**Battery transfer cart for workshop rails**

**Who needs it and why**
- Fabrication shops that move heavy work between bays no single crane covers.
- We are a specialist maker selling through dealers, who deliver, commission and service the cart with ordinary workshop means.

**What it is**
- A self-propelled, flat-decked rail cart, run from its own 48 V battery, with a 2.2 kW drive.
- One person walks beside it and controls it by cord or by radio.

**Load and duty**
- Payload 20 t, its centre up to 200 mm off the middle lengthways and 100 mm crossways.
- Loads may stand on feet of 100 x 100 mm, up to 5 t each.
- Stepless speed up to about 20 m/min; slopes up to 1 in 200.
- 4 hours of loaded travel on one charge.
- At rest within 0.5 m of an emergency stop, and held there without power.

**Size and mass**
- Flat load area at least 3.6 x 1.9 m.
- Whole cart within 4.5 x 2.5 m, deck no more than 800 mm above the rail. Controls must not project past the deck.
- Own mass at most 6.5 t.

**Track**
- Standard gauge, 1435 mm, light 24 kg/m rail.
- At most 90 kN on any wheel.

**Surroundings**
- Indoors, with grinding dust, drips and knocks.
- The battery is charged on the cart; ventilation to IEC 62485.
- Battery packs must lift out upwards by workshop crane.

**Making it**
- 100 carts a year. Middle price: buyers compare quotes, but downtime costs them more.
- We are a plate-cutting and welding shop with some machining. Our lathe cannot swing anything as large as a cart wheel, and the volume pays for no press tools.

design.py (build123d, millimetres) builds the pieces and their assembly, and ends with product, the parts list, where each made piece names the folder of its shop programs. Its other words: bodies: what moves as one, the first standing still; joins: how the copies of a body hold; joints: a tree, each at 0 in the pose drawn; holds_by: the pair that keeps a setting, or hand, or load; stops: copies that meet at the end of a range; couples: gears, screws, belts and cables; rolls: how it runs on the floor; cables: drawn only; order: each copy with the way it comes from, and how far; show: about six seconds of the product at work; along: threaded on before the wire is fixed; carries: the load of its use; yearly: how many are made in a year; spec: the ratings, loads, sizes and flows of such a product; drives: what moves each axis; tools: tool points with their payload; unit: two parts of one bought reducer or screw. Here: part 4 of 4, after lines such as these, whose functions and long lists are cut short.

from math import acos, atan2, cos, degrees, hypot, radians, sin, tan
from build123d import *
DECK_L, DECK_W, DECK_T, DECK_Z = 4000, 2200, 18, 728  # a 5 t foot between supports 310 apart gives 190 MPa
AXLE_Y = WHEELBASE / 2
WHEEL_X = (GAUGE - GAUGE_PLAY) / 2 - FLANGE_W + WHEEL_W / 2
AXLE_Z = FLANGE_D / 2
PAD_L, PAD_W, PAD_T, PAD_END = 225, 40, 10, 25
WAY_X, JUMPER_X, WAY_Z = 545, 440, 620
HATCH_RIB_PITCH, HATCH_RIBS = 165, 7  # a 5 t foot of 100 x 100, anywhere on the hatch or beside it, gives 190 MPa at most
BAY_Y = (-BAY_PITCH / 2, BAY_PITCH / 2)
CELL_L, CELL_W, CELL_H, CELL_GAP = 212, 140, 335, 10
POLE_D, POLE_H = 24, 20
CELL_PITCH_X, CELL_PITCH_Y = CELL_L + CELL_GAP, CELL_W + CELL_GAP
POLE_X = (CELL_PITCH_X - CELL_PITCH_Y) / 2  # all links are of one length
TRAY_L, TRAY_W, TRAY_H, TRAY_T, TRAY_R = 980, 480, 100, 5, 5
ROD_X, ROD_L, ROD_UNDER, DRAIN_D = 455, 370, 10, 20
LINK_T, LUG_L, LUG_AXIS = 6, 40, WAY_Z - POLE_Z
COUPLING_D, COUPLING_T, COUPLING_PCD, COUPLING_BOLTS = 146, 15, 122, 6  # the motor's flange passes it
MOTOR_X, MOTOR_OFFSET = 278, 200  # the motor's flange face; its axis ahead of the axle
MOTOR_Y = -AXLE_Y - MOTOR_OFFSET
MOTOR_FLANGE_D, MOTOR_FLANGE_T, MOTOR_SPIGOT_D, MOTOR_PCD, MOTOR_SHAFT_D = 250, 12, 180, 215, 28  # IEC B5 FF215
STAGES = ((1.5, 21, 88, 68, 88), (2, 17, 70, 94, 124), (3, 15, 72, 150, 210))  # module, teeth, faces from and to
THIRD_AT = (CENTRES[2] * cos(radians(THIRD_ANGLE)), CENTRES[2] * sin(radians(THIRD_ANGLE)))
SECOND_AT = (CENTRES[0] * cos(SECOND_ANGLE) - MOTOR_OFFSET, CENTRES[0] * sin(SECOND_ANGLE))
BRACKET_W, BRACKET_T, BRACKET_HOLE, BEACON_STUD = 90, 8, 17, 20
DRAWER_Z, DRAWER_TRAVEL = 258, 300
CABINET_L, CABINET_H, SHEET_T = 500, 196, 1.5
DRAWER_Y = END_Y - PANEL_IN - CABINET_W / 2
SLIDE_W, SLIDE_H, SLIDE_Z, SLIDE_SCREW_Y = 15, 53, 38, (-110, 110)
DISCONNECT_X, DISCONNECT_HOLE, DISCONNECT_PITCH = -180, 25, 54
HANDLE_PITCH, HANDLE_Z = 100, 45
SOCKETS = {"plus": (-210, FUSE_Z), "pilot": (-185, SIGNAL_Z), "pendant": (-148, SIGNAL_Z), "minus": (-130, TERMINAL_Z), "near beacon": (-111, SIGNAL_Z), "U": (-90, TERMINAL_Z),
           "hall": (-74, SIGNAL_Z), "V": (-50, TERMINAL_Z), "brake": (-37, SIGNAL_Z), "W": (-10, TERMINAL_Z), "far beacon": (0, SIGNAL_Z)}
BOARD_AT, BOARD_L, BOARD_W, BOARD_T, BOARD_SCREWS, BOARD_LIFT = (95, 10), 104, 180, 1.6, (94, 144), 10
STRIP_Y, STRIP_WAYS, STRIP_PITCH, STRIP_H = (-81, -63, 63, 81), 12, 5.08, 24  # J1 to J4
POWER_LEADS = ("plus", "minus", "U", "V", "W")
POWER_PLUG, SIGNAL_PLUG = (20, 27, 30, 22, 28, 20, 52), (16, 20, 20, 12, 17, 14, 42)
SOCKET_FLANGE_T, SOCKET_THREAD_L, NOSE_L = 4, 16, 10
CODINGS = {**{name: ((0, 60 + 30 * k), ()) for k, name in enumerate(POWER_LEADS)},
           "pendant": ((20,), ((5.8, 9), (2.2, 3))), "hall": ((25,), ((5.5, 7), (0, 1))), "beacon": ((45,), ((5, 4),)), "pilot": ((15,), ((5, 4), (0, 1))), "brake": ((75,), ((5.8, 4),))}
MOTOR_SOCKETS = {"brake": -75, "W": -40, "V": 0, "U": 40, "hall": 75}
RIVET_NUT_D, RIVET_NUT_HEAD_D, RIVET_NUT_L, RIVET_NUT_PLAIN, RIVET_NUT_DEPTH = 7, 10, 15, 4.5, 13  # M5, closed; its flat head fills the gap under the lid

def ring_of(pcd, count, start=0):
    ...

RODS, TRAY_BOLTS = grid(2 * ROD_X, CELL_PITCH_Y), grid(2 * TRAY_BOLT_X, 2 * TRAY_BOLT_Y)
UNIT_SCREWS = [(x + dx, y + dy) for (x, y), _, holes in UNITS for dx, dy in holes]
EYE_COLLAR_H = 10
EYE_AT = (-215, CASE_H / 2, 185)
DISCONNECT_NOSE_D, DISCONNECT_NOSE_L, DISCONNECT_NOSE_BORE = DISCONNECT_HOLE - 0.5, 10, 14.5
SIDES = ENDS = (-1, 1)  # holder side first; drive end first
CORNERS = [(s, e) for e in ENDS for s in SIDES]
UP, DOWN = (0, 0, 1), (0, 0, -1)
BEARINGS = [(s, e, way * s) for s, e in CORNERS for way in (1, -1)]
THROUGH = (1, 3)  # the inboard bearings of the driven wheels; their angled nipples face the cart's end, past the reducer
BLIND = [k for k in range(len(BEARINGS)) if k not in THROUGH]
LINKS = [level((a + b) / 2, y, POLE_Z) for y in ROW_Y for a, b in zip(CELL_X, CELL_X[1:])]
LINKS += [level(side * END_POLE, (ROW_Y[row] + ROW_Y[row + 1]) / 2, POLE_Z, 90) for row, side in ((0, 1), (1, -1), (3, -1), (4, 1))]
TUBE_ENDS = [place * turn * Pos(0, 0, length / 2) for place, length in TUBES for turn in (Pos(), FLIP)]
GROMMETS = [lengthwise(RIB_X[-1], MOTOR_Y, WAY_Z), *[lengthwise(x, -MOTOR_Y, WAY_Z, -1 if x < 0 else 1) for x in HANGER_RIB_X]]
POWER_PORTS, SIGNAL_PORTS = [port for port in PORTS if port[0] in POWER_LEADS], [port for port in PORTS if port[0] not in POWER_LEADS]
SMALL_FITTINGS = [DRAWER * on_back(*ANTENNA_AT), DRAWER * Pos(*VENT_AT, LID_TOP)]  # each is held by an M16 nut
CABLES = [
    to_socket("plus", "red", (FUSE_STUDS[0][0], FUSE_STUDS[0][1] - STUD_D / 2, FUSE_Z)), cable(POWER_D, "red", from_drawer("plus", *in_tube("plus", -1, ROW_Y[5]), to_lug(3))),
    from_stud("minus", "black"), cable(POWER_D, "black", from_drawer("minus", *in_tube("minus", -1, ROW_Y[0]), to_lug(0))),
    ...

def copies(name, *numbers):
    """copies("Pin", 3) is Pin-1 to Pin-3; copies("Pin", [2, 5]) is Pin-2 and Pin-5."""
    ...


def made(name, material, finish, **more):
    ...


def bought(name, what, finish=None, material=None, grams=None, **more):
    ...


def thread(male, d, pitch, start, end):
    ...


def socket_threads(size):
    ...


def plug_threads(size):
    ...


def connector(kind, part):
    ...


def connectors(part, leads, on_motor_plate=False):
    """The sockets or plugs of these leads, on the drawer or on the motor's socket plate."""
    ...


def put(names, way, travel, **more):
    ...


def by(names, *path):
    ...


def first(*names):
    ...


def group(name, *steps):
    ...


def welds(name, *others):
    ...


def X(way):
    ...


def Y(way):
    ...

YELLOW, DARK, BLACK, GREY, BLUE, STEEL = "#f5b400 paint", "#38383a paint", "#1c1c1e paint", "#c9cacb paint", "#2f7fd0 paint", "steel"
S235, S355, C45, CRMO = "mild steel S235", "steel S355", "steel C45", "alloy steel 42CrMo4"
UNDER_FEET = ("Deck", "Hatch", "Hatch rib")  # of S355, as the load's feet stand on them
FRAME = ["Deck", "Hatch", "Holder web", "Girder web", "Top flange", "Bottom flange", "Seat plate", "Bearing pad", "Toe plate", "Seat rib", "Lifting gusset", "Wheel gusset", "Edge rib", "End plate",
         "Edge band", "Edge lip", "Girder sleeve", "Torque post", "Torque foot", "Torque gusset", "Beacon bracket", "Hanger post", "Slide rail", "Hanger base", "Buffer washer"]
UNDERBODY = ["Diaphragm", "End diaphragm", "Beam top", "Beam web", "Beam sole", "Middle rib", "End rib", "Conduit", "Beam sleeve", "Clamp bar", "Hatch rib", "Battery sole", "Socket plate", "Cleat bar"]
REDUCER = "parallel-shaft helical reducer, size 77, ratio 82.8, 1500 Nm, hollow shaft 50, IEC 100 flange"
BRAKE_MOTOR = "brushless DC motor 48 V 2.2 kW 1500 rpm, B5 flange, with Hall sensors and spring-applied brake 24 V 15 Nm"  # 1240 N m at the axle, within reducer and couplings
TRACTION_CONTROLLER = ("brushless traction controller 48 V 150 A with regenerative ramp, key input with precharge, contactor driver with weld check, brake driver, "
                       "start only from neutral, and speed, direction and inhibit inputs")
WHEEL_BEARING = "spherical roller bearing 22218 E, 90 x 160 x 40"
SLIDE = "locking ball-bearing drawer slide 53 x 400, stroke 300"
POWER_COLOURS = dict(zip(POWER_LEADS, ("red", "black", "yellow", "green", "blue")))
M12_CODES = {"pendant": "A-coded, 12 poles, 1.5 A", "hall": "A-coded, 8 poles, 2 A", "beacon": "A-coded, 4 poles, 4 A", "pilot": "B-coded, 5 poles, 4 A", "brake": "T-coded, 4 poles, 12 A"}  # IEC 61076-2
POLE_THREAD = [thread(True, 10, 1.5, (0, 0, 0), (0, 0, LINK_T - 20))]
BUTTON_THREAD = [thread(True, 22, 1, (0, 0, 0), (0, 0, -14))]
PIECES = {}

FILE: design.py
for piece in [
    *[made(name, S355 if name in UNDER_FEET else S235, YELLOW) for name in FRAME],  # Q355 and Q235
    *[made(name, S355 if name in UNDER_FEET else S235, DARK) for name in UNDERBODY], made("Inner web", S235, DARK, folder="girder_web"),
    made("Battery tray", S235, DARK, threads=[thread(False, 10, 1.5, (x, y, TRAY_T), (x, y, 0)) for x, y in RODS]),
    made("Wheel", CRMO, "#c8201c paint"),
    *[made(name, CRMO, "blackened steel") for name in ("Left shaft", "Right shaft", "Idler shaft", "Cross shaft")],
    made("Spacer", C45, "blackened steel"), made("Shaft cap", S235, "blackened steel"), made("Bearing box", "cast steel", BLACK),
    *[made(name, S235, BLACK) for name in ("Blind cover", "Through cover", "Inner cover")], made("Cover gasket", "card", "card"),
    *[made(name, "steel DC01", "#6f9fd4 paint") for name in ("Holder", "Holder back")], made("Control box", "steel DC01", GREY), made("Control lid", "steel DC01", GREY),
    made("Mounting plate", "aluminium 5052-H32", "aluminium"), made("Relay board", "FR4", "green plastic"),
    *[made(name, "steel DC01", "blackened steel") for name in ("Seat shim", "Slide shim")], made("Cell grid", "PP", "black plastic"), made("Lid seal", "foam", "black rubber"),

    bought("Bearing inner ring", WHEEL_BEARING, STEEL, "bearing steel 100Cr6", 2250), bought("Bearing outer ring", WHEEL_BEARING, STEEL, "bearing steel 100Cr6", 1150),
    bought("Collar seal", "rotary shaft seal DIN 3760 A 110 x 130 x 12", "black rubber", "rubber NBR", 60), bought("Stub seal", "rotary shaft seal DIN 3760 A 80 x 100 x 10", "black rubber", "rubber NBR", 40),
    bought("Circlip", "circlip DIN 471 90 x 3", "blackened steel", "spring steel", 45, flexible=True),
    bought("Grease nipple", "grease nipple DIN 71412 A M8 x 1", "zinc steel", STEEL, 6, threads=[thread(True, 8, 1, (0, 0, 0), (0, 0, -6))]),
    bought("Angled nipple", "grease nipple DIN 71412 C M8 x 1, 90 degrees", "zinc steel", STEEL, 9, threads=[thread(True, 8, 1, (0, 0, 0), (0, 0, -6))]),
    bought("Wheel key", "parallel key DIN 6885 A 28 x 16 x 80", STEEL, C45, 260), bought("Coupling key", "parallel key DIN 6885 A 14 x 9 x 70", STEEL, C45, 66),
    bought("Reducer key", "parallel key DIN 6885 A 14 x 9 x 160", STEEL, C45, 155), bought("Coupling half", "flexible gear coupling half, hub and sleeve, bore 45, 1400 Nm", BLACK, C45, 4200),
    bought("Rigid half", "rigid flanged hub for a floating-shaft gear coupling, bore 45, 1400 Nm", BLACK, C45, 3300),
    bought("Reducer case", REDUCER, BLUE, "cast iron", 28000, threads=[thread(False, 10, 1.5, EYE_AT, (EYE_AT[0], EYE_AT[1] - 19, EYE_AT[2]))]),
    bought("Reducer cover", REDUCER, BLUE, "cast iron", 17000, threads=[thread(False, 12, 1.75, (x - MOTOR_OFFSET, y, 0), (x - MOTOR_OFFSET, y, 22)) for x, y in ring_of(MOTOR_PCD, 4, 45)]),
    *[bought(name, REDUCER, STEEL, "case-hardening steel 16MnCr5", grams) for name, grams in (("Output gear", 14000), ("Third gear shaft", 4500), ("Second gear shaft", 2800), ("Input pinion", 450))],
    *[bought(name, REDUCER, STEEL, "bearing steel 100Cr6", grams) for name, grams in (("Input bearing", 190), ("Lay bearing", 140), ("Output bearing", 600))],
    *[bought(name, REDUCER, "black rubber", "rubber NBR", grams) for name, grams in (("Input seal", 12), ("Output seal", 25))],
    bought("Rating plate", REDUCER, "aluminium", "aluminium", 6),
    bought("Eye bolt", "eye bolt DIN 580 M10", "zinc steel", STEEL, 110, threads=[thread(True, 10, 1.5, (0, 0, 0), (0, 0, -17))]),
    *[bought(name, BRAKE_MOTOR, finish, material, grams) for name, finish, material, grams in (
        ("Motor housing", BLACK, "aluminium", 4700), ("Motor shield", "aluminium", "aluminium", 1900), ("Motor stator", "copper", "electrical steel M400-50A", 9000), ("Motor rotor", STEEL, C45, 5800),
        ("Motor front bearing", STEEL, "bearing steel 100Cr6", 200), ("Motor rear bearing", STEEL, "bearing steel 100Cr6", 130), ("Hall board", "green plastic", "FR4", 30), ("Brake disc", "dark grey plastic", STEEL, 400),
        ("Brake plate", "zinc steel", STEEL, 930), ("Brake magnet", BLACK, STEEL, 3000), ("Brake coil", "copper", "copper", 600), ("Brake spring", STEEL, "spring steel", 4), ("Brake screw", "zinc steel", STEEL, 14))],
    bought("Torque buffer", "rubber buffer for a reducer's torque arm, 60 x 28", "#5a5a28 rubber", "rubber NR", 80),  # drawn as the nuts squeeze it

    bought("Cell", "maintenance-free lead-acid cell 2 V 210 Ah", "dark grey plastic", "PP", 16000, threads=[thread(False, 10, 1.5, (k * POLE_X, 0, CELL_H + POLE_H), (k * POLE_X, 0, CELL_H + POLE_H - 18)) for k in (-1, 1)]),
    bought("Clamp nut", "eye nut DIN 582 M10, 230 kg", "zinc steel", STEEL, 90, threads=[thread(False, 10, 1.5, (0, 0, 0), (0, 0, EYE_COLLAR_H))]),
    bought("Cell link", "insulated cell connector 35 mm2, 150 centres, with two M10 bolts", "black plastic", "copper", 130, threads=[thread(True, 10, 1.5, (k * CELL_PITCH_Y / 2, 0, 0), (k * CELL_PITCH_Y / 2, 0, LINK_T - 20)) for k in (-1, 1)]),
    bought("Battery lug", "insulated battery end terminal 16 mm2 with M10 bolt", "black plastic", "copper", 70, threads=POLE_THREAD),
    bought("Terminal fuse", "insulated battery terminal with two cube fuses 58 V, 125 A and 50 A, and M10 bolt", "red plastic", "copper", 190, threads=POLE_THREAD),
    bought("Slide track", SLIDE, "zinc steel", STEEL, 800, threads=[thread(False, 5, 0.8, (SLIDE_W, y, 0), (SLIDE_W - 5.9, y, 0)) for y in SLIDE_SCREW_Y]),
    bought("Slide runner", SLIDE, "zinc steel", STEEL, 600, threads=[thread(False, 5, 0.8, (0, y, 0), (6, y, 0)) for y in SLIDE_SCREW_Y]),
    bought("Slide lever", SLIDE, "#1e78e0 plastic", "PA6", 6),
    bought("Handle", "bow handle, 100 centres, M5", "chrome", STEEL, 70, threads=[thread(False, 5, 0.8, (k * HANDLE_PITCH / 2, 0, 0), (k * HANDLE_PITCH / 2, 0, 9)) for k in (-1, 1)]),
    bought("Battery gauge", "battery gauge 48 V, 52 round", "black plastic", "ABS", 70, threads=[thread(True, 52, 1.5, (0, 0, 0), (0, 0, -14))]),
    bought("Gauge ring", "ring nut M52 x 1.5", "black plastic", "PA6", 8, threads=[thread(False, 52, 1.5, (0, 0, 0), (0, 0, -8))]),
    bought("Legend plate", "legend plate holder for 22 mm devices", "#24388c plastic", "ABS", 2),
    bought("Buzzer", "panel buzzer 22 mm 24 V 0.5 W", "#7a1420 plastic", "PC", 25, threads=BUTTON_THREAD), bought("Power lamp", "pilot light 22 mm 24 V 0.5 W", "#ff7a1e plastic", "PC", 20, threads=BUTTON_THREAD),
    bought("Selector", "selector head 22 mm, three positions: pendant, off, radio", "black plastic", "PA6", 30, threads=BUTTON_THREAD), bought("Stop button", "emergency stop head 22 mm, 40 mushroom, latching", "red plastic", "PA6", 45, threads=BUTTON_THREAD),
    bought("Panel nut", "ring nut M22 x 1", "black plastic", "PA6", 3, threads=[thread(False, 22, 1, (0, 0, 0), (0, 0, -8))]),
    bought("Contact block", "switch contact block, two contacts 24 V 10 A, with M22 collar", "dark grey plastic", "PA6", 30, threads=[thread(False, 22, 1, (0, 0, 0), (0, 0, -10))]),
    bought("Disconnect", "emergency battery disconnect switch 48 V 125 A", "black plastic", "bakelite", 450,
           threads=[thread(False, 10, 1.5, (0, 0, 0), (0, 0, -18)), *[thread(False, 5, 0.8, (x, y, 0), (x, y, -10)) for x, y in ring_of(DISCONNECT_PITCH, 2)]]),
    bought("Disconnect knob", "mushroom knob 56 with M10 stem", "red plastic", "PA6", 60, threads=[thread(True, 10, 1.5, (0, 0, -SHEET_T), (0, 0, -16))]),
    bought("Vent plug", "pressure-equalising vent M16 x 1.5", "light grey plastic", "PA6", 5, threads=[thread(True, 16, 1.5, (0, 0, 0), (0, 0, -10))]),
    bought("Motor controller", TRACTION_CONTROLLER, "aluminium", "aluminium", 2300), bought("Contactor", "DC contactor 48 V 200 A, coil 24 V 10 W", "black plastic", "bakelite", 600),
    bought("Fuse", "ANL fuse 80 V 100 A in its holder", "black plastic", "bakelite", 140), bought("Converter", "DC-DC converter 48 V to 24 V 150 W, constant-current limit, common minus, fused input", "aluminium", "aluminium", 480),
    bought("Radio receiver", "crane radio receiver 24 V 3 W with stop relay, two direction relays and a 0 to 5 V speed output", "#e8641e plastic", "PA6-GF30", 450), bought("Terminal strip", "coded pluggable terminal block, 12 ways, 5.08 pitch, 12 A", "green plastic", "PA6", 26),
    bought("Board spacer", "hexagon spacer M3 x 10, male and female", "brass", "brass", 2, threads=[thread(True, 3, 0.5, (0, 0, 0), (0, 0, -6)), thread(False, 3, 0.5, (0, 0, BOARD_LIFT), (0, 0, BOARD_LIFT - 7))]),
    *[bought(connector(kind, part), f"touch-proof {what}, one pole, 120 A, IP67, {colour}, keys {CODINGS[kind][0][1]} degrees apart", f"{colour} plastic", "PA6-GF30", grams, threads=threads(POWER_PLUG))
      for kind, colour in POWER_COLOURS.items() for part, what, grams, threads in (("socket", "panel socket M20 x 1.5", 55, socket_threads), ("plug", "plug with screw ring, for 16 mm2", 50, plug_threads))],
    *[bought(connector(kind, "socket"), f"M12 panel socket, {code}, IP67, M16 x 1.5", "chrome", "brass", 25, threads=socket_threads(SIGNAL_PLUG)) for kind, code in M12_CODES.items()],
    *[bought(name, f"M12 plug with screw ring, {M12_CODES[kind]}", "black plastic", "PA6", 15, threads=plug_threads(SIGNAL_PLUG))
      for name, kind in [*[(connector(kind, "plug"), kind) for kind in M12_CODES], ("Beacon plug", "beacon")]],
    bought("Lead cleat", "split cable clamp with rubber strain-relief inserts, 11 leads", "black plastic", "PA6", 150),
    bought("Beacon", "warning beacon with sounder 24 V 5 W, M12 socket", "#e0142d plastic", "PC", 350,
           threads=[thread(True, 16, 1.5, (0, 0, 0), (0, 0, -BEACON_STUD)), thread(True, SIGNAL_PLUG[3], 1, (0, 0, -BEACON_STUD), (0, 0, -BEACON_STUD - NOSE_L))]),
    bought("Pendant", "pendant control station 24 V: forward, back, two-contact stop, speed knob", "dark grey plastic", "ABS", 300),
    bought("Remote", "hand-held crane radio remote: start, stop, forward, back, faster, slower", "#f0582a plastic", "PA6-GF30", 280), bought("Charging connector", "two-pole battery charging connector 175 A with pilot contact", "#f08a50 plastic", "PC", 130),
    bought("Antenna", "screw-mount radio antenna 433 MHz, 46 round, M16", "black plastic", "ABS", 40, threads=[thread(True, 16, 1.5, (0, 0, 0), (0, 0, -12))]),
    bought("Tube bush", "ribbed push-in cable bush for tube 60 x 3", "black rubber", "rubber EPDM", 12), bought("Rib grommet", "cable grommet for a 70 hole in 12 plate", "black rubber", "rubber EPDM", 38),
    bought("Lead grip", "split cable entry plug with strain relief, four leads, for tube 60 x 3", "black rubber", "rubber EPDM", 45),
    *[bought(name, f"spring washer DIN 127 B for M{d}", "zinc steel", "spring steel", grams) for name, d, grams in (("Cap washer", 16, 9), ("Motor washer", 12, 4), ("Tray washer", 10, 2.5), ("Holder washer", 8, 1.6), ("Connector washer", 6, 0.8))],
    bought("Rivet nut", "closed-end blind rivet nut M5 with flat head, knurled", "zinc steel", "steel", 2.5, threads=[thread(False, 5, 0.8, (0, 0, -RIVET_NUT_PLAIN), (0, 0, -RIVET_NUT_DEPTH))]),
    bought("Cable tie", "cable tie 4.8 x 160", "white plastic", "PA6", 1, flexible=True),

    # Cover screws, the battery's nuts and the drawer's small screws go in with a compound that locks and seals them, which isn't drawn
    *[bought(name, standard) for name, standard in {
        "Seat bolt": "ISO4017 M20x80", "Seat nut": "ISO7040 M20", "Seat washer": "ISO7089 M20", "Cover screw": "ISO4762 M10x80", "Cap bolt": "ISO4017 M16x30", "Coupling bolt": "ISO4017 M10x45",
        "Coupling nut": "ISO7040 M10", "Motor bolt": "ISO4017 M12x30", "Torque bolt": "ISO4017 M16x110", "Torque nut": "ISO4035 M16", "Clamp rod": f"ROD M10x{ROD_L}", "Rod nut": "ISO4032 M10", "Tray bolt": "ISO4017 M10x25",
        "Lid screw": "ISO7045 M5x12", "Runner screw": "ISO7045 M5x6", "Track screw": "ISO7045 M5x12", "Handle screw": "ISO7045 M5x8", "Disconnect screw": "ISO7045 M5x8",
        "Gland nut": "ISO4035 M16x1.5", "Plate screw": "ISO7045 M5x8", "Unit screw": "ISO7045 M5x12", "Board screw": "ISO7045 M3x6", "Beacon nut": "ISO4035 M16x1.5",
        "Holder bolt": "ISO4017 M8x16", "Connector screw": "ISO4762 M6x35", "Hatch plug": "ISO4026 M12x12", "Power nut": "ISO4035 M20x1.5", "Signal nut": "ISO4035 M16x1.5", "Cleat screw": "ISO4762 M6x40"}.items()],
]:
    PIECES.update(piece)

SHAFTS = ["Left shaft-1", "Right shaft-1", "Idler shaft-1", "Idler shaft-2"]
WEBS = {-1: ("Holder web-1", "Inner web-1"), 1: ("Girder web-1", "Inner web-2")}  # outer, inner
REDUCER_PARTS = ["Reducer case-1", "Reducer cover-1", "Rating plate-1", "Output gear-1", "Third gear shaft-1", "Second gear shaft-1", "Input pinion-1", "Input bearing-1", *copies("Lay bearing", 4), *copies("Output bearing", 2),
                 "Input seal-1", *copies("Output seal", 2)]
MOTOR_PARTS = ["Motor housing-1", "Motor shield-1", "Motor stator-1", "Motor rotor-1", "Motor front bearing-1", "Motor rear bearing-1", "Hall board-1", "Brake disc-1", "Brake plate-1", "Brake magnet-1",
               "Brake coil-1", *copies("Brake spring", 6), *copies("Brake screw", 6)]
SOLES = ["Beam sole-1", *copies("Battery sole", 3), "Beam sole-2"]
SIGNAL_LEADS = [name for name in SOCKETS if name not in POWER_LEADS]
BOX_NUTS = [*copies("Power nut", len(POWER_LEADS)), *copies("Signal nut", len(SIGNAL_LEADS))]
MOTOR_NUTS = [name for name in (*copies("Power nut", len(POWER_PORTS)), *copies("Signal nut", len(SIGNAL_PORTS))) if name not in BOX_NUTS]
BOX_UNITS = ["Motor controller-1", "Contactor-1", "Fuse-1", "Converter-1", "Radio receiver-1"]
PANEL_DEVICES = ["Buzzer-1", "Power lamp-1", "Selector-1", "Stop button-1"]


def turning(k):
    """What turns with the wheel of corner k."""
    caps = [BLIND.index(b) + 1 for b in (2 * k, 2 * k + 1) if b in BLIND]
    return [SHAFTS[k], f"Wheel-{k + 1}", f"Wheel key-{k + 1}", f"Spacer-{k + 1}", *copies("Bearing inner ring", [2 * k + 1, 2 * k + 2]), *copies("Shaft cap", caps), *copies("Cap washer", caps), *copies("Cap bolt", caps)]


def hatch_ribs(i):
    return copies("Hatch rib", range(HATCH_RIBS * i + 1, HATCH_RIBS * (i + 1) + 1))


def frame_joins():
    """MIG fillet welds; the bearing pads have them across their ends only."""
    joins = []
    for i, s in enumerate(SIDES):
        outer, inner = WEBS[s]
        joins += welds(f"Top flange-{i + 1}", outer, inner, "Deck-1") + welds(f"Bottom flange-{i + 1}", outer, inner)
        joins += welds(f"Edge band-{i + 1}", "Deck-1", f"Edge lip-{i + 1}")
        joins += [j for n in range(5) for j in welds(f"Diaphragm-{5 * i + n + 1}", f"Top flange-{i + 1}", outer)]
        joins += [j for n in range(3) for j in welds(f"Edge rib-{3 * i + n + 1}", outer, "Deck-1")]
        joins += welds(inner, *copies("Beam web", 10), *SOLES, *copies("End plate", 2)) + welds(outer, *copies("End plate", 2))
        joins += welds(f"Slide rail-{i + 1}", *copies("Hanger post", [i + 1, i + 3]))
    for k, (s, e) in enumerate(CORNERS):
        (outer, inner), i = WEBS[s], SIDES.index(s) + 1
        joins += welds(f"Seat plate-{k + 1}", outer, inner, f"Bottom flange-{i}", f"Seat rib-{k + 1}", *copies("Bearing pad", range(4 * k + 1, 4 * k + 5)), *copies("Toe plate", [2 * k + 1, 2 * k + 2]))
        joins += welds(f"Bottom flange-{i}", *copies("Toe plate", [2 * k + 1, 2 * k + 2])) + welds(f"End diaphragm-{k + 1}", f"Top flange-{i}", outer)
        joins += welds(f"Lifting gusset-{k + 1}", outer, f"Edge lip-{i}") + welds(f"Seat rib-{k + 1}", outer)
        joins += [j for n in (2 * k + 1, 2 * k + 2) for j in welds(f"Wheel gusset-{n}", outer, f"Seat plate-{k + 1}", f"Edge lip-{i}")]
        joins += welds("Deck-1", f"Lifting gusset-{k + 1}") + welds(f"Hanger post-{k + 1}", f"End rib-{5 + s}", "Hanger base-1")
    for n in range(1, 6):
        joins += welds(f"Beam top-{n}", "Deck-1", *copies("Beam web", [2 * n - 1, 2 * n])) + welds(SOLES[n - 1], *copies("Beam web", [2 * n - 1, 2 * n]))
    for i, (near, far, last) in enumerate(((2, 3, 1), (8, 9, 10))):
        joins += [j for n in range(3 * i + 1, 3 * i + 4) for j in welds(f"Middle rib-{n}", "Deck-1", f"Beam web-{near}", f"Beam web-{far}") + welds(f"End rib-{n}", "Deck-1", f"Beam web-{last}", f"End plate-{i + 1}")]
        joins += welds(f"End plate-{i + 1}", "Deck-1", f"Beacon bracket-{i + 1}", *copies("Edge band", 2)) + welds(f"Hatch-{i + 1}", *hatch_ribs(i))
        joins += [[f"Hatch-{i + 1}", other, "rests"] for other in copies("Beam top", [i + 2, i + 3])]
    joins += welds("Conduit-1", *copies("Beam web", [1, 10])) + welds("Girder sleeve-1", *WEBS[-1])
    joins += [j for n, beam in enumerate((3, 3, 4, 5)) for j in welds(f"Beam sleeve-{n + 1}", *copies("Beam web", [2 * beam - 1, 2 * beam]))]
    joins += welds("Socket plate-1", "Deck-1") + welds("Cleat bar-1", *copies("End rib", [4, 5]))
    return joins + welds("Torque post-1", "Deck-1", "Torque foot-1", "Torque gusset-1") + welds("Torque gusset-1", "Deck-1")


def girder(i, s):
    (outer, inner), corners = WEBS[s], (i + 1, i + 3)
    return group(f"girder {i + 1}", first(f"Top flange-{i + 1}"), put([*copies("Diaphragm", range(5 * i + 1, 5 * i + 6)), *copies("End diaphragm", corners)], DOWN, 50),
                 put(outer, X(s), 50), put(inner, X(-s), 50), put(f"Bottom flange-{i + 1}", DOWN, 50), put(copies("Seat plate", corners), DOWN, 320),
                 put(copies("Toe plate", [n for k in corners for n in (2 * k - 1, 2 * k)]), DOWN, 80), *[put("Girder sleeve-1", X(s), 260)] * (s < 0))


def wheel_set(k):
    s = CORNERS[k][0]
    steps = [first(SHAFTS[k]), put(f"Wheel key-{k + 1}", UP, 30), put(f"Wheel-{k + 1}", X(s), 180), put(f"Spacer-{k + 1}", X(s), 80)]
    for b in (2 * k, 2 * k + 1):
        way, far = X(BEARINGS[b][2]), 520 if b in THROUGH else 100
        steps += [put(f"@inner cover {b + 1}", way, far), put([f"Bearing inner ring-{b + 1}", f"Bearing outer ring-{b + 1}"], way, far), put(f"Bearing box-{b + 1}", way, far)]
        if b in THROUGH:
            steps += [put(f"Circlip-{k + 1}", way, far), put(f"Cover gasket-{b + 1}", way, far), put(f"@through cover {k + 1}", way, far)]
        else:
            n = BLIND.index(b) + 1
            steps += [put(f"Shaft cap-{n}", way, 30), put(f"Cap washer-{n}", way, 20), put(f"Cap bolt-{n}", way, 50), put(f"Cover gasket-{b + 1}", way, 30), put(f"Blind cover-{n}", way, 40)]
        steps += [put(copies("Cover screw", range(3 * b + 1, 3 * b + 4)), way, 100), put(f"Angled nipple-{k + 1}" if b in THROUGH else f"Grease nipple-{BLIND.index(b) + 1}", way, 20)]
    if k == 0:
        steps += [put("Coupling key-1", UP, 20), put("Coupling half-1", X(1), 100)]
    if k == 1:
        steps += [put("Reducer key-1", UP, 20), put(REDUCER_PARTS, X(-1), 340), put("Eye bolt-1", UP, 30), put("Coupling key-4", UP, 20), put("Coupling half-2", X(-1), 100)]
    return group(f"wheel set {k + 1}", *steps)


def seat_bolts(k):
    """The wheel is lined up, its shims are slid into the grooves, and the bolts are drawn tight."""
    e, steps = CORNERS[k][1], []
    for b in (2 * k, 2 * k + 1):
        steps += [by(f"Seat shim-{2 * b + 1}", Y(e * (PAD_L + 5)), (0, 0, -320)), put(f"Seat shim-{2 * b + 2}", DOWN, 300)]
        for n, way in ((2 * b + 1, DOWN), (2 * b + 2, Y(e))):
            aside = X(80 * BEARINGS[b][2])  # out of the window
            steps += [put(f"Seat bolt-{n}", way, 100), by(f"Seat washer-{n}", Vector(way) * -31, aside), by(f"Seat nut-{n}", Vector(way) * -28, aside)]
    return steps


def battery(i):
    """A pack is built and linked on the bench."""
    def own(name, count):
        return copies(name, range(count * i + 1, count * (i + 1) + 1))

    links = [f"Cell link-{n}" for n, place in enumerate(LINKS, 1) if place.position.Y * BAY_Y[i] > 0]
    return group(f"battery {i + 1}", first(f"Battery tray-{i + 1}"), put(f"Cell grid-{i + 1}", UP, 120), put(own("Clamp rod", 4), UP, 120), put(own("Rod nut", 4), DOWN, 30),
                 put(own("Cell", 12), UP, 380), put(own("Clamp bar", 2), UP, 50), put(own("Clamp nut", 4), UP, 50), put(links, UP, 50))


BUSHES = [*copies("Tube bush", len(TUBE_ENDS) - 1), "Lead grip-1"]
FRAME_ORDER = [
    *[girder(i, s) for i, s in enumerate(SIDES)],
    first("Deck-1"), put(copies("Beam top", 5), DOWN, 50), put(copies("Beam web", 10), DOWN, 50),
    put(copies("Beam sleeve", 4), Y(1), 200), put("Conduit-1", Y(1), 2700), put([*copies("Middle rib", 6), *copies("End rib", 6)], DOWN, 480), put("Cleat bar-1", DOWN, 150), put("Socket plate-1", DOWN, 150),
    put(SOLES, DOWN, 50),
    *[put(f"@girder {i + 1}", X(s), 500) for i, s in enumerate(SIDES)],
    *[step for i, s in enumerate(SIDES) for step in (
        put([*copies("Lifting gusset", [i + 1, i + 3]), *copies("Wheel gusset", [2 * i + 1, 2 * i + 2, 2 * i + 5, 2 * i + 6]), *copies("Edge rib", range(3 * i + 1, 3 * i + 4))], X(s), 300),
        put(copies("Seat rib", [i + 1, i + 3]), X(s), 300), put(f"Edge lip-{i + 1}", X(s), 100), put(f"Edge band-{i + 1}", X(s), 50))],
    put("Torque post-1", DOWN, 50), put("Torque gusset-1", DOWN, 50), put("Torque foot-1", DOWN, 50),
    put(copies("Hanger post", 4), DOWN, 50), put(copies("Slide rail", 2), DOWN, 100), put("Hanger base-1", DOWN, 50),
    *[put(f"End plate-{i + 1}", Y(e), 50) for i, e in enumerate(ENDS)], put(copies("Beacon bracket", 2), DOWN, 300),
    put(copies("Bearing pad", 16), DOWN, 320),  # welded last, after stress relief, on a jig that holds all sixteen square and at their pitch
    *[group(f"hatch {i + 1}", first(f"Hatch-{i + 1}"), put(hatch_ribs(i), DOWN, 50)) for i in range(2)],
]
WAY_ORDER = [
    *[by(BUSHES[n], [round(80 * v) for v in Plane(place).z_dir], (0, 0, 160 if round(place.position.X) == JUMPER_X else -700)) for n, place in enumerate(TUBE_ENDS)],
    *[by(f"Rib grommet-{n}", X(round(40 * Plane(place).z_dir.X)), (0, 0, -700)) for n, place in enumerate(GROMMETS, 1)],
    by(connectors("socket", MOTOR_SOCKETS, True), Y(-40), (0, 0, -700)), by(MOTOR_NUTS, Y(40), (0, 0, -700)),
    put("Lead cleat-1", DOWN, 700), put(copies("Cleat screw", 2), DOWN, 700),
]
RUNNING_ORDER = [
    *[group(f"inner cover {b + 1}", first(f"Inner cover-{b + 1}"), put(f"Collar seal-{b + 1}", X(way), 30)) for b, (_, _, way) in enumerate(BEARINGS)],
    *[group(f"through cover {k + 1}", first(f"Through cover-{k + 1}"), put(f"Stub seal-{k + 1}", X(s), 40)) for k, s in enumerate(SIDES)],
    *[wheel_set(k) for k in range(4)],
    group("cross shaft", first("Cross shaft-1"), put(copies("Coupling key", [2, 3]), UP, 20), put("Rigid half-1", X(-1), 100), put("Rigid half-2", X(1), 100)),
    group("drive set", first("@cross shaft"), *[by(f"@wheel set {k + 1}", X(10 * s), Y(-500)) for k, s in enumerate(SIDES)],
          *[step for i, s in enumerate(SIDES) for n, (up, _) in enumerate(ring_of(1000, COUPLING_BOLTS), 6 * i + 1) for step in (
              by(f"Coupling bolt-{n}", (-60 * s, 0, 0), (0, 0, up)), by(f"Coupling nut-{n}", (20 * s, 0, 0), (0, 0, up)))]),
    by("Torque bolt-1", (0, 0, 130), (-100, 0, 0), (0, 0, -400)), put("Torque buffer-1", DOWN, 230),
    put("@drive set", DOWN, 420), put("@wheel set 3", DOWN, 420), put("@wheel set 4", DOWN, 420), *[step for k in range(4) for step in seat_bolts(k)],
    put("Torque buffer-2", DOWN, 200), put("Buffer washer-1", DOWN, 200), put("Torque nut-1", DOWN, 200), put("Torque nut-2", DOWN, 200),
    by(MOTOR_PARTS, (-70, 0, 0), (0, 0, -350)),  # last, so that it can be changed in place
    *[by(f"Motor {name}-{n}", (-40, 0, 0), (0, 0, 40 * round(y)), (-350, 0, 0)) for n, (_, y) in enumerate(ring_of(2, 4, 45), 1) for name in ("washer", "bolt")],
]
DRAWER_ORDER = [
    group("board", first("Relay board-1"), put(copies("Terminal strip", len(STRIP_Y)), UP, 30)),
    group("mounting plate", first("Mounting plate-1"), put(BOX_UNITS, UP, 50), put(copies("Unit screw", len(UNIT_SCREWS)), UP, 30), put(copies("Board spacer", 4), UP, 20), put("@board", UP, 80), put(copies("Board screw", 4), UP, 20)),
    group("lid", first("Control lid-1"), put("Lid seal-1", DOWN, 40), put("Vent plug-1", UP, 20), put("Gland nut-2", DOWN, 20)),
    group("drawer", first("Control box-1"),
          *[step for i, s in enumerate(SIDES) for step in (
              put(copies("Rivet nut", [2 * i + 1, 2 * i + 2]), X(s), 20), put([f"Slide track-{i + 1}", f"Slide runner-{i + 1}", *["Slide lever-1"] * i], X(s), 30), put(copies("Runner screw", [2 * i + 1, 2 * i + 2]), X(-s), 20))],
          put("Handle-1", Y(1), 20), put(copies("Handle screw", 2), Y(-1), 20), put("@mounting plate", UP, 220), put(copies("Plate screw", 4), DOWN, 20),
          put([*connectors("socket", SOCKETS), "Antenna-1"], Y(-1), 40), put([*BOX_NUTS, "Gland nut-1"], Y(1), 30),
          put(copies("Legend plate", 4), Y(1), 20), put([*PANEL_DEVICES, "Battery gauge-1"], Y(1), 60), put([*copies("Panel nut", 2), *copies("Contact block", 2), "Gauge ring-1"], Y(-1), 50),
          by("Disconnect-1", Y(-DISCONNECT_NOSE_L - 2), (0, 0, 130)), put(copies("Disconnect screw", 2), Y(1), 20), put("Disconnect knob-1", Y(1), 30),
          put("@lid", UP, 40), *[put(copies("Lid screw", [2 * i + 1, 2 * i + 2]), X(s), 20) for i, s in enumerate(SIDES)]),
    put("@drawer", Y(1), 540), put(copies("Slide shim", 2), Y(1), 540),  # it is wired and closed on the bench, and plugged in from below
    *[by(copies("Track screw", [2 * i + 1, 2 * i + 2]), X(70 * s), (0, 0, -320)) for i, s in enumerate(SIDES)],
    *[by(connectors("plug", leads), Y(-30), (0, 0, -450)) for leads in (SIGNAL_LEADS, POWER_LEADS)],
]
FITTING_ORDER = [
    *[battery(i) for i in range(2)], *[put(f"@battery {i + 1}", UP, 520) for i in range(2)], put(copies("Tray washer", 8), UP, 520), put(copies("Tray bolt", 8), UP, 520),
    put([*copies("Battery lug", 3), "Terminal fuse-1"], UP, 140), *[put(f"@hatch {i + 1}", UP, 100) for i in range(2)], put(copies("Hatch plug", 4), UP, 20),
    by(connectors("plug", MOTOR_SOCKETS, True), Y(-30), (0, 0, -150), X(-200), Y(-450)),
    *[step for i, e in enumerate(ENDS) for step in (by(f"Beacon-{i + 1}", (0, 0, -40), (-e * 60, 0, 0), (0, 0, -560)),
                                                    *[by(f"Beacon {name}-{i + 1}", (0, 0, 25), (-e * 80, 0, 0), (0, 0, -650)) for name in ("nut", "plug")])],
    group("holder", first("Holder-1"), put("Holder back-1", X(1), 20)), put("@holder", X(-1), 300), put(copies("Holder washer", 2), X(-1), 30), put(copies("Holder bolt", 2), X(-1), 30),
    *[by(name, (0, 0, 160), X(-300)) for name in ("Remote-1", "Pendant-1")],
    put("Charging connector-1", DOWN, 40), put(copies("Connector washer", 2), DOWN, 20), put(copies("Connector screw", 2), DOWN, 50), {"put": copies("Cable tie", 3), "in_place": "tied"},
]

RATIO = [wheel / pinion for _, pinion, wheel, _, _ in STAGES]
MOTOR_RPM, PAYLOAD_KG = 1500, 20000


def hinge(name, y, z=AXLE_Z, x=MOTOR_X):
    return {"name": name, "type": "hinge", "on": "frame", "moves": name, "at": [x, y, z], "axis": [1, 0, 0]}


product = {
    "name": "Battery rail transfer cart",
    "yearly": 100,
    "pieces": PIECES,
    "bodies": {
        "frame": ["Deck-1"],
        "drive axle": [*turning(0), *turning(1), *copies("Circlip", 2), "Cross shaft-1", *copies("Coupling half", 2), *copies("Rigid half", 2), *copies("Coupling key", 4), *copies("Coupling bolt", 12), *copies("Coupling nut", 12), "Reducer key-1", "Output gear-1"],
        "left idler": turning(2),
        "right idler": turning(3),
        "third shaft": ["Third gear shaft-1"],
        "second shaft": ["Second gear shaft-1"],
        "motor rotor": ["Motor rotor-1", "Brake disc-1", "Input pinion-1"],
        "drawer": ["Control box-1", "Control lid-1", "Lid seal-1", "Vent plug-1", "Antenna-1", "Slide lever-1", "Handle-1", "Battery gauge-1", "Gauge ring-1", "Disconnect-1", "Disconnect knob-1", "Mounting plate-1", "Relay board-1", *BOX_UNITS, *PANEL_DEVICES,
                   *[c for name, count in {"Rivet nut": 4, "Lid screw": 4, "Slide runner": 2, "Runner screw": 4, "Handle screw": 2, "Legend plate": 4, "Panel nut": 2, "Contact block": 2, "Disconnect screw": 2,
                                           "Gland nut": len(SMALL_FITTINGS), "Plate screw": 4, "Unit screw": len(UNIT_SCREWS), "Board spacer": 4, "Terminal strip": len(STRIP_Y), "Board screw": 4}.items() for c in copies(name, count)],
                   *connectors("socket", SOCKETS), *BOX_NUTS, *connectors("plug", SOCKETS)],
    },
    "joins": [
        *frame_joins(),
        *[[f"Wheel-{k + 1}", name, "press"] for k, name in enumerate(SHAFTS)],
        *[[f"Bearing inner ring-{b + 1}", SHAFTS[b // 2], "press"] for b in range(8)],
        *[[f"Collar seal-{b + 1}", f"Inner cover-{b + 1}", "press"] for b in range(8)],
        *[[f"Stub seal-{k + 1}", f"Through cover-{k + 1}", "press"] for k in range(2)],
        ["Input seal-1", "Reducer cover-1", "press"], ["Output seal-1", "Reducer cover-1", "press"], ["Output seal-2", "Reducer case-1", "press"],
        *[[f"Circlip-{k + 1}", SHAFTS[k], "snap"] for k in range(2)],
        *[[f"Coupling half-{k + 1}", SHAFTS[k], "press"] for k in range(2)],
        *[[name, "Cross shaft-1", "press"] for name in copies("Rigid half", 2)],
        *[[BUSHES[2 * k + n], tube, "press"] for k, tube in enumerate(("Conduit-1", *copies("Beam sleeve", 4), "Girder sleeve-1")) for n in (0, 1)],
        *[[f"Rib grommet-{n + 1}", f"End rib-{n + 3}", "snap"] for n in range(len(GROMMETS))],
        *[[f"Cell grid-{n}", f"Battery tray-{n}", "rests"] for n in (1, 2)],
        ["Lid seal-1", "Control lid-1", "glue"],
        *[[f"Spacer-{k + 1}", name, "press"] for k, name in enumerate(SHAFTS)],
        *[[name, "Control box-1", "crimp"] for name in copies("Rivet nut", 4)],  # set with the hand tool; the bulge behind the wall isn't drawn
        *[[name, "Relay board-1", "solder"] for name in copies("Terminal strip", len(STRIP_Y))],
        ["Input pinion-1", "Motor rotor-1", "press"],  # the IEC shaft slides on its key into the pinion, which the reducer's own bearing locates
        ["Holder back-1", "Holder-1", "weld"], ["Pendant-1", "Holder-1", "rests"], ["Remote-1", "Holder-1", "rests"],
    ],
    "joints": [
        hinge("drive axle", -AXLE_Y, x=0), hinge("left idler", AXLE_Y, x=-WHEEL_X), hinge("right idler", AXLE_Y, x=WHEEL_X),
        hinge("third shaft", THIRD_AT[0] - AXLE_Y, AXLE_Z + THIRD_AT[1]), hinge("second shaft", SECOND_AT[0] - AXLE_Y, AXLE_Z + SECOND_AT[1]), hinge("motor rotor", MOTOR_Y),
        {"name": "drawer", "type": "slide", "on": "frame", "moves": "drawer", "at": [0, DRAWER_Y, DRAWER_Z + SLIDE_Z], "axis": [0, 1, 0], "range": [0, DRAWER_TRAVEL], "holds_by": ["Slide runner-2", "Slide track-2"]},
    ],
    # The slide's own lock holds the drawer shut and open; its inside is left undrawn
    "stops": [{"joint": "drawer", "at": end, "between": ["Slide runner-2", "Slide track-2"]} for end in (0, DRAWER_TRAVEL)],
    "couples": [
        {"follows": "third shaft", "drive": "drive axle", "ratio": -RATIO[2], "between": ["Third gear shaft-1", "Output gear-1"], "unit": True},
        {"follows": "second shaft", "drive": "third shaft", "ratio": -RATIO[1], "between": ["Second gear shaft-1", "Third gear shaft-1"], "unit": True},
        {"follows": "motor rotor", "drive": "second shaft", "ratio": -RATIO[0], "between": ["Input pinion-1", "Second gear shaft-1"], "unit": True},
    ],
    "rolls": {"along": [0, -1, 0], "wheels": [["drive axle", "Wheel-1"], ["left idler", "Wheel-3"], ["right idler", "Wheel-4"]], "driven_by": "drive axle"},
    # 14 N m x 82.8 x 0.85; the controller's current limit keeps the peak at the reducer's rating
    "drives": [{"joint": "drive axle", "by": ["Motor stator-1", "Motor rotor-1"], "rated": 980, "peak": 1500, "speed": round(6 * MOTOR_RPM / (RATIO[0] * RATIO[1] * RATIO[2])), "brake": True}],
    "tools": [{"on": "Deck-1", "at": [0, 0, DECK_Z], "payload_kg": PAYLOAD_KG}],
    "carries": [{"on": ["Deck-1"], "newtons": PAYLOAD_KG * 9.81}],  # spread over deck and hatches
    "cables": CABLES,
    "order": [*FRAME_ORDER, *WAY_ORDER, *RUNNING_ORDER, *DRAWER_ORDER, *FITTING_ORDER],
    "show": [{"light": True, "seconds": 0.3}, {"move": {"drive axle": 360}, "seconds": 2.5}, {"move": {"drive axle": 0}, "seconds": 2.5}, {"move": {"drawer": DRAWER_TRAVEL}, "seconds": 0.8}, {"move": {"drawer": 0}, "seconds": 0.8}],
    "spec": {"size": [DECK_L, DECK_W, DECK_Z], "grams": 5_900_000, "volts": 48, "watts": 2200, "run_hours": 4},
}
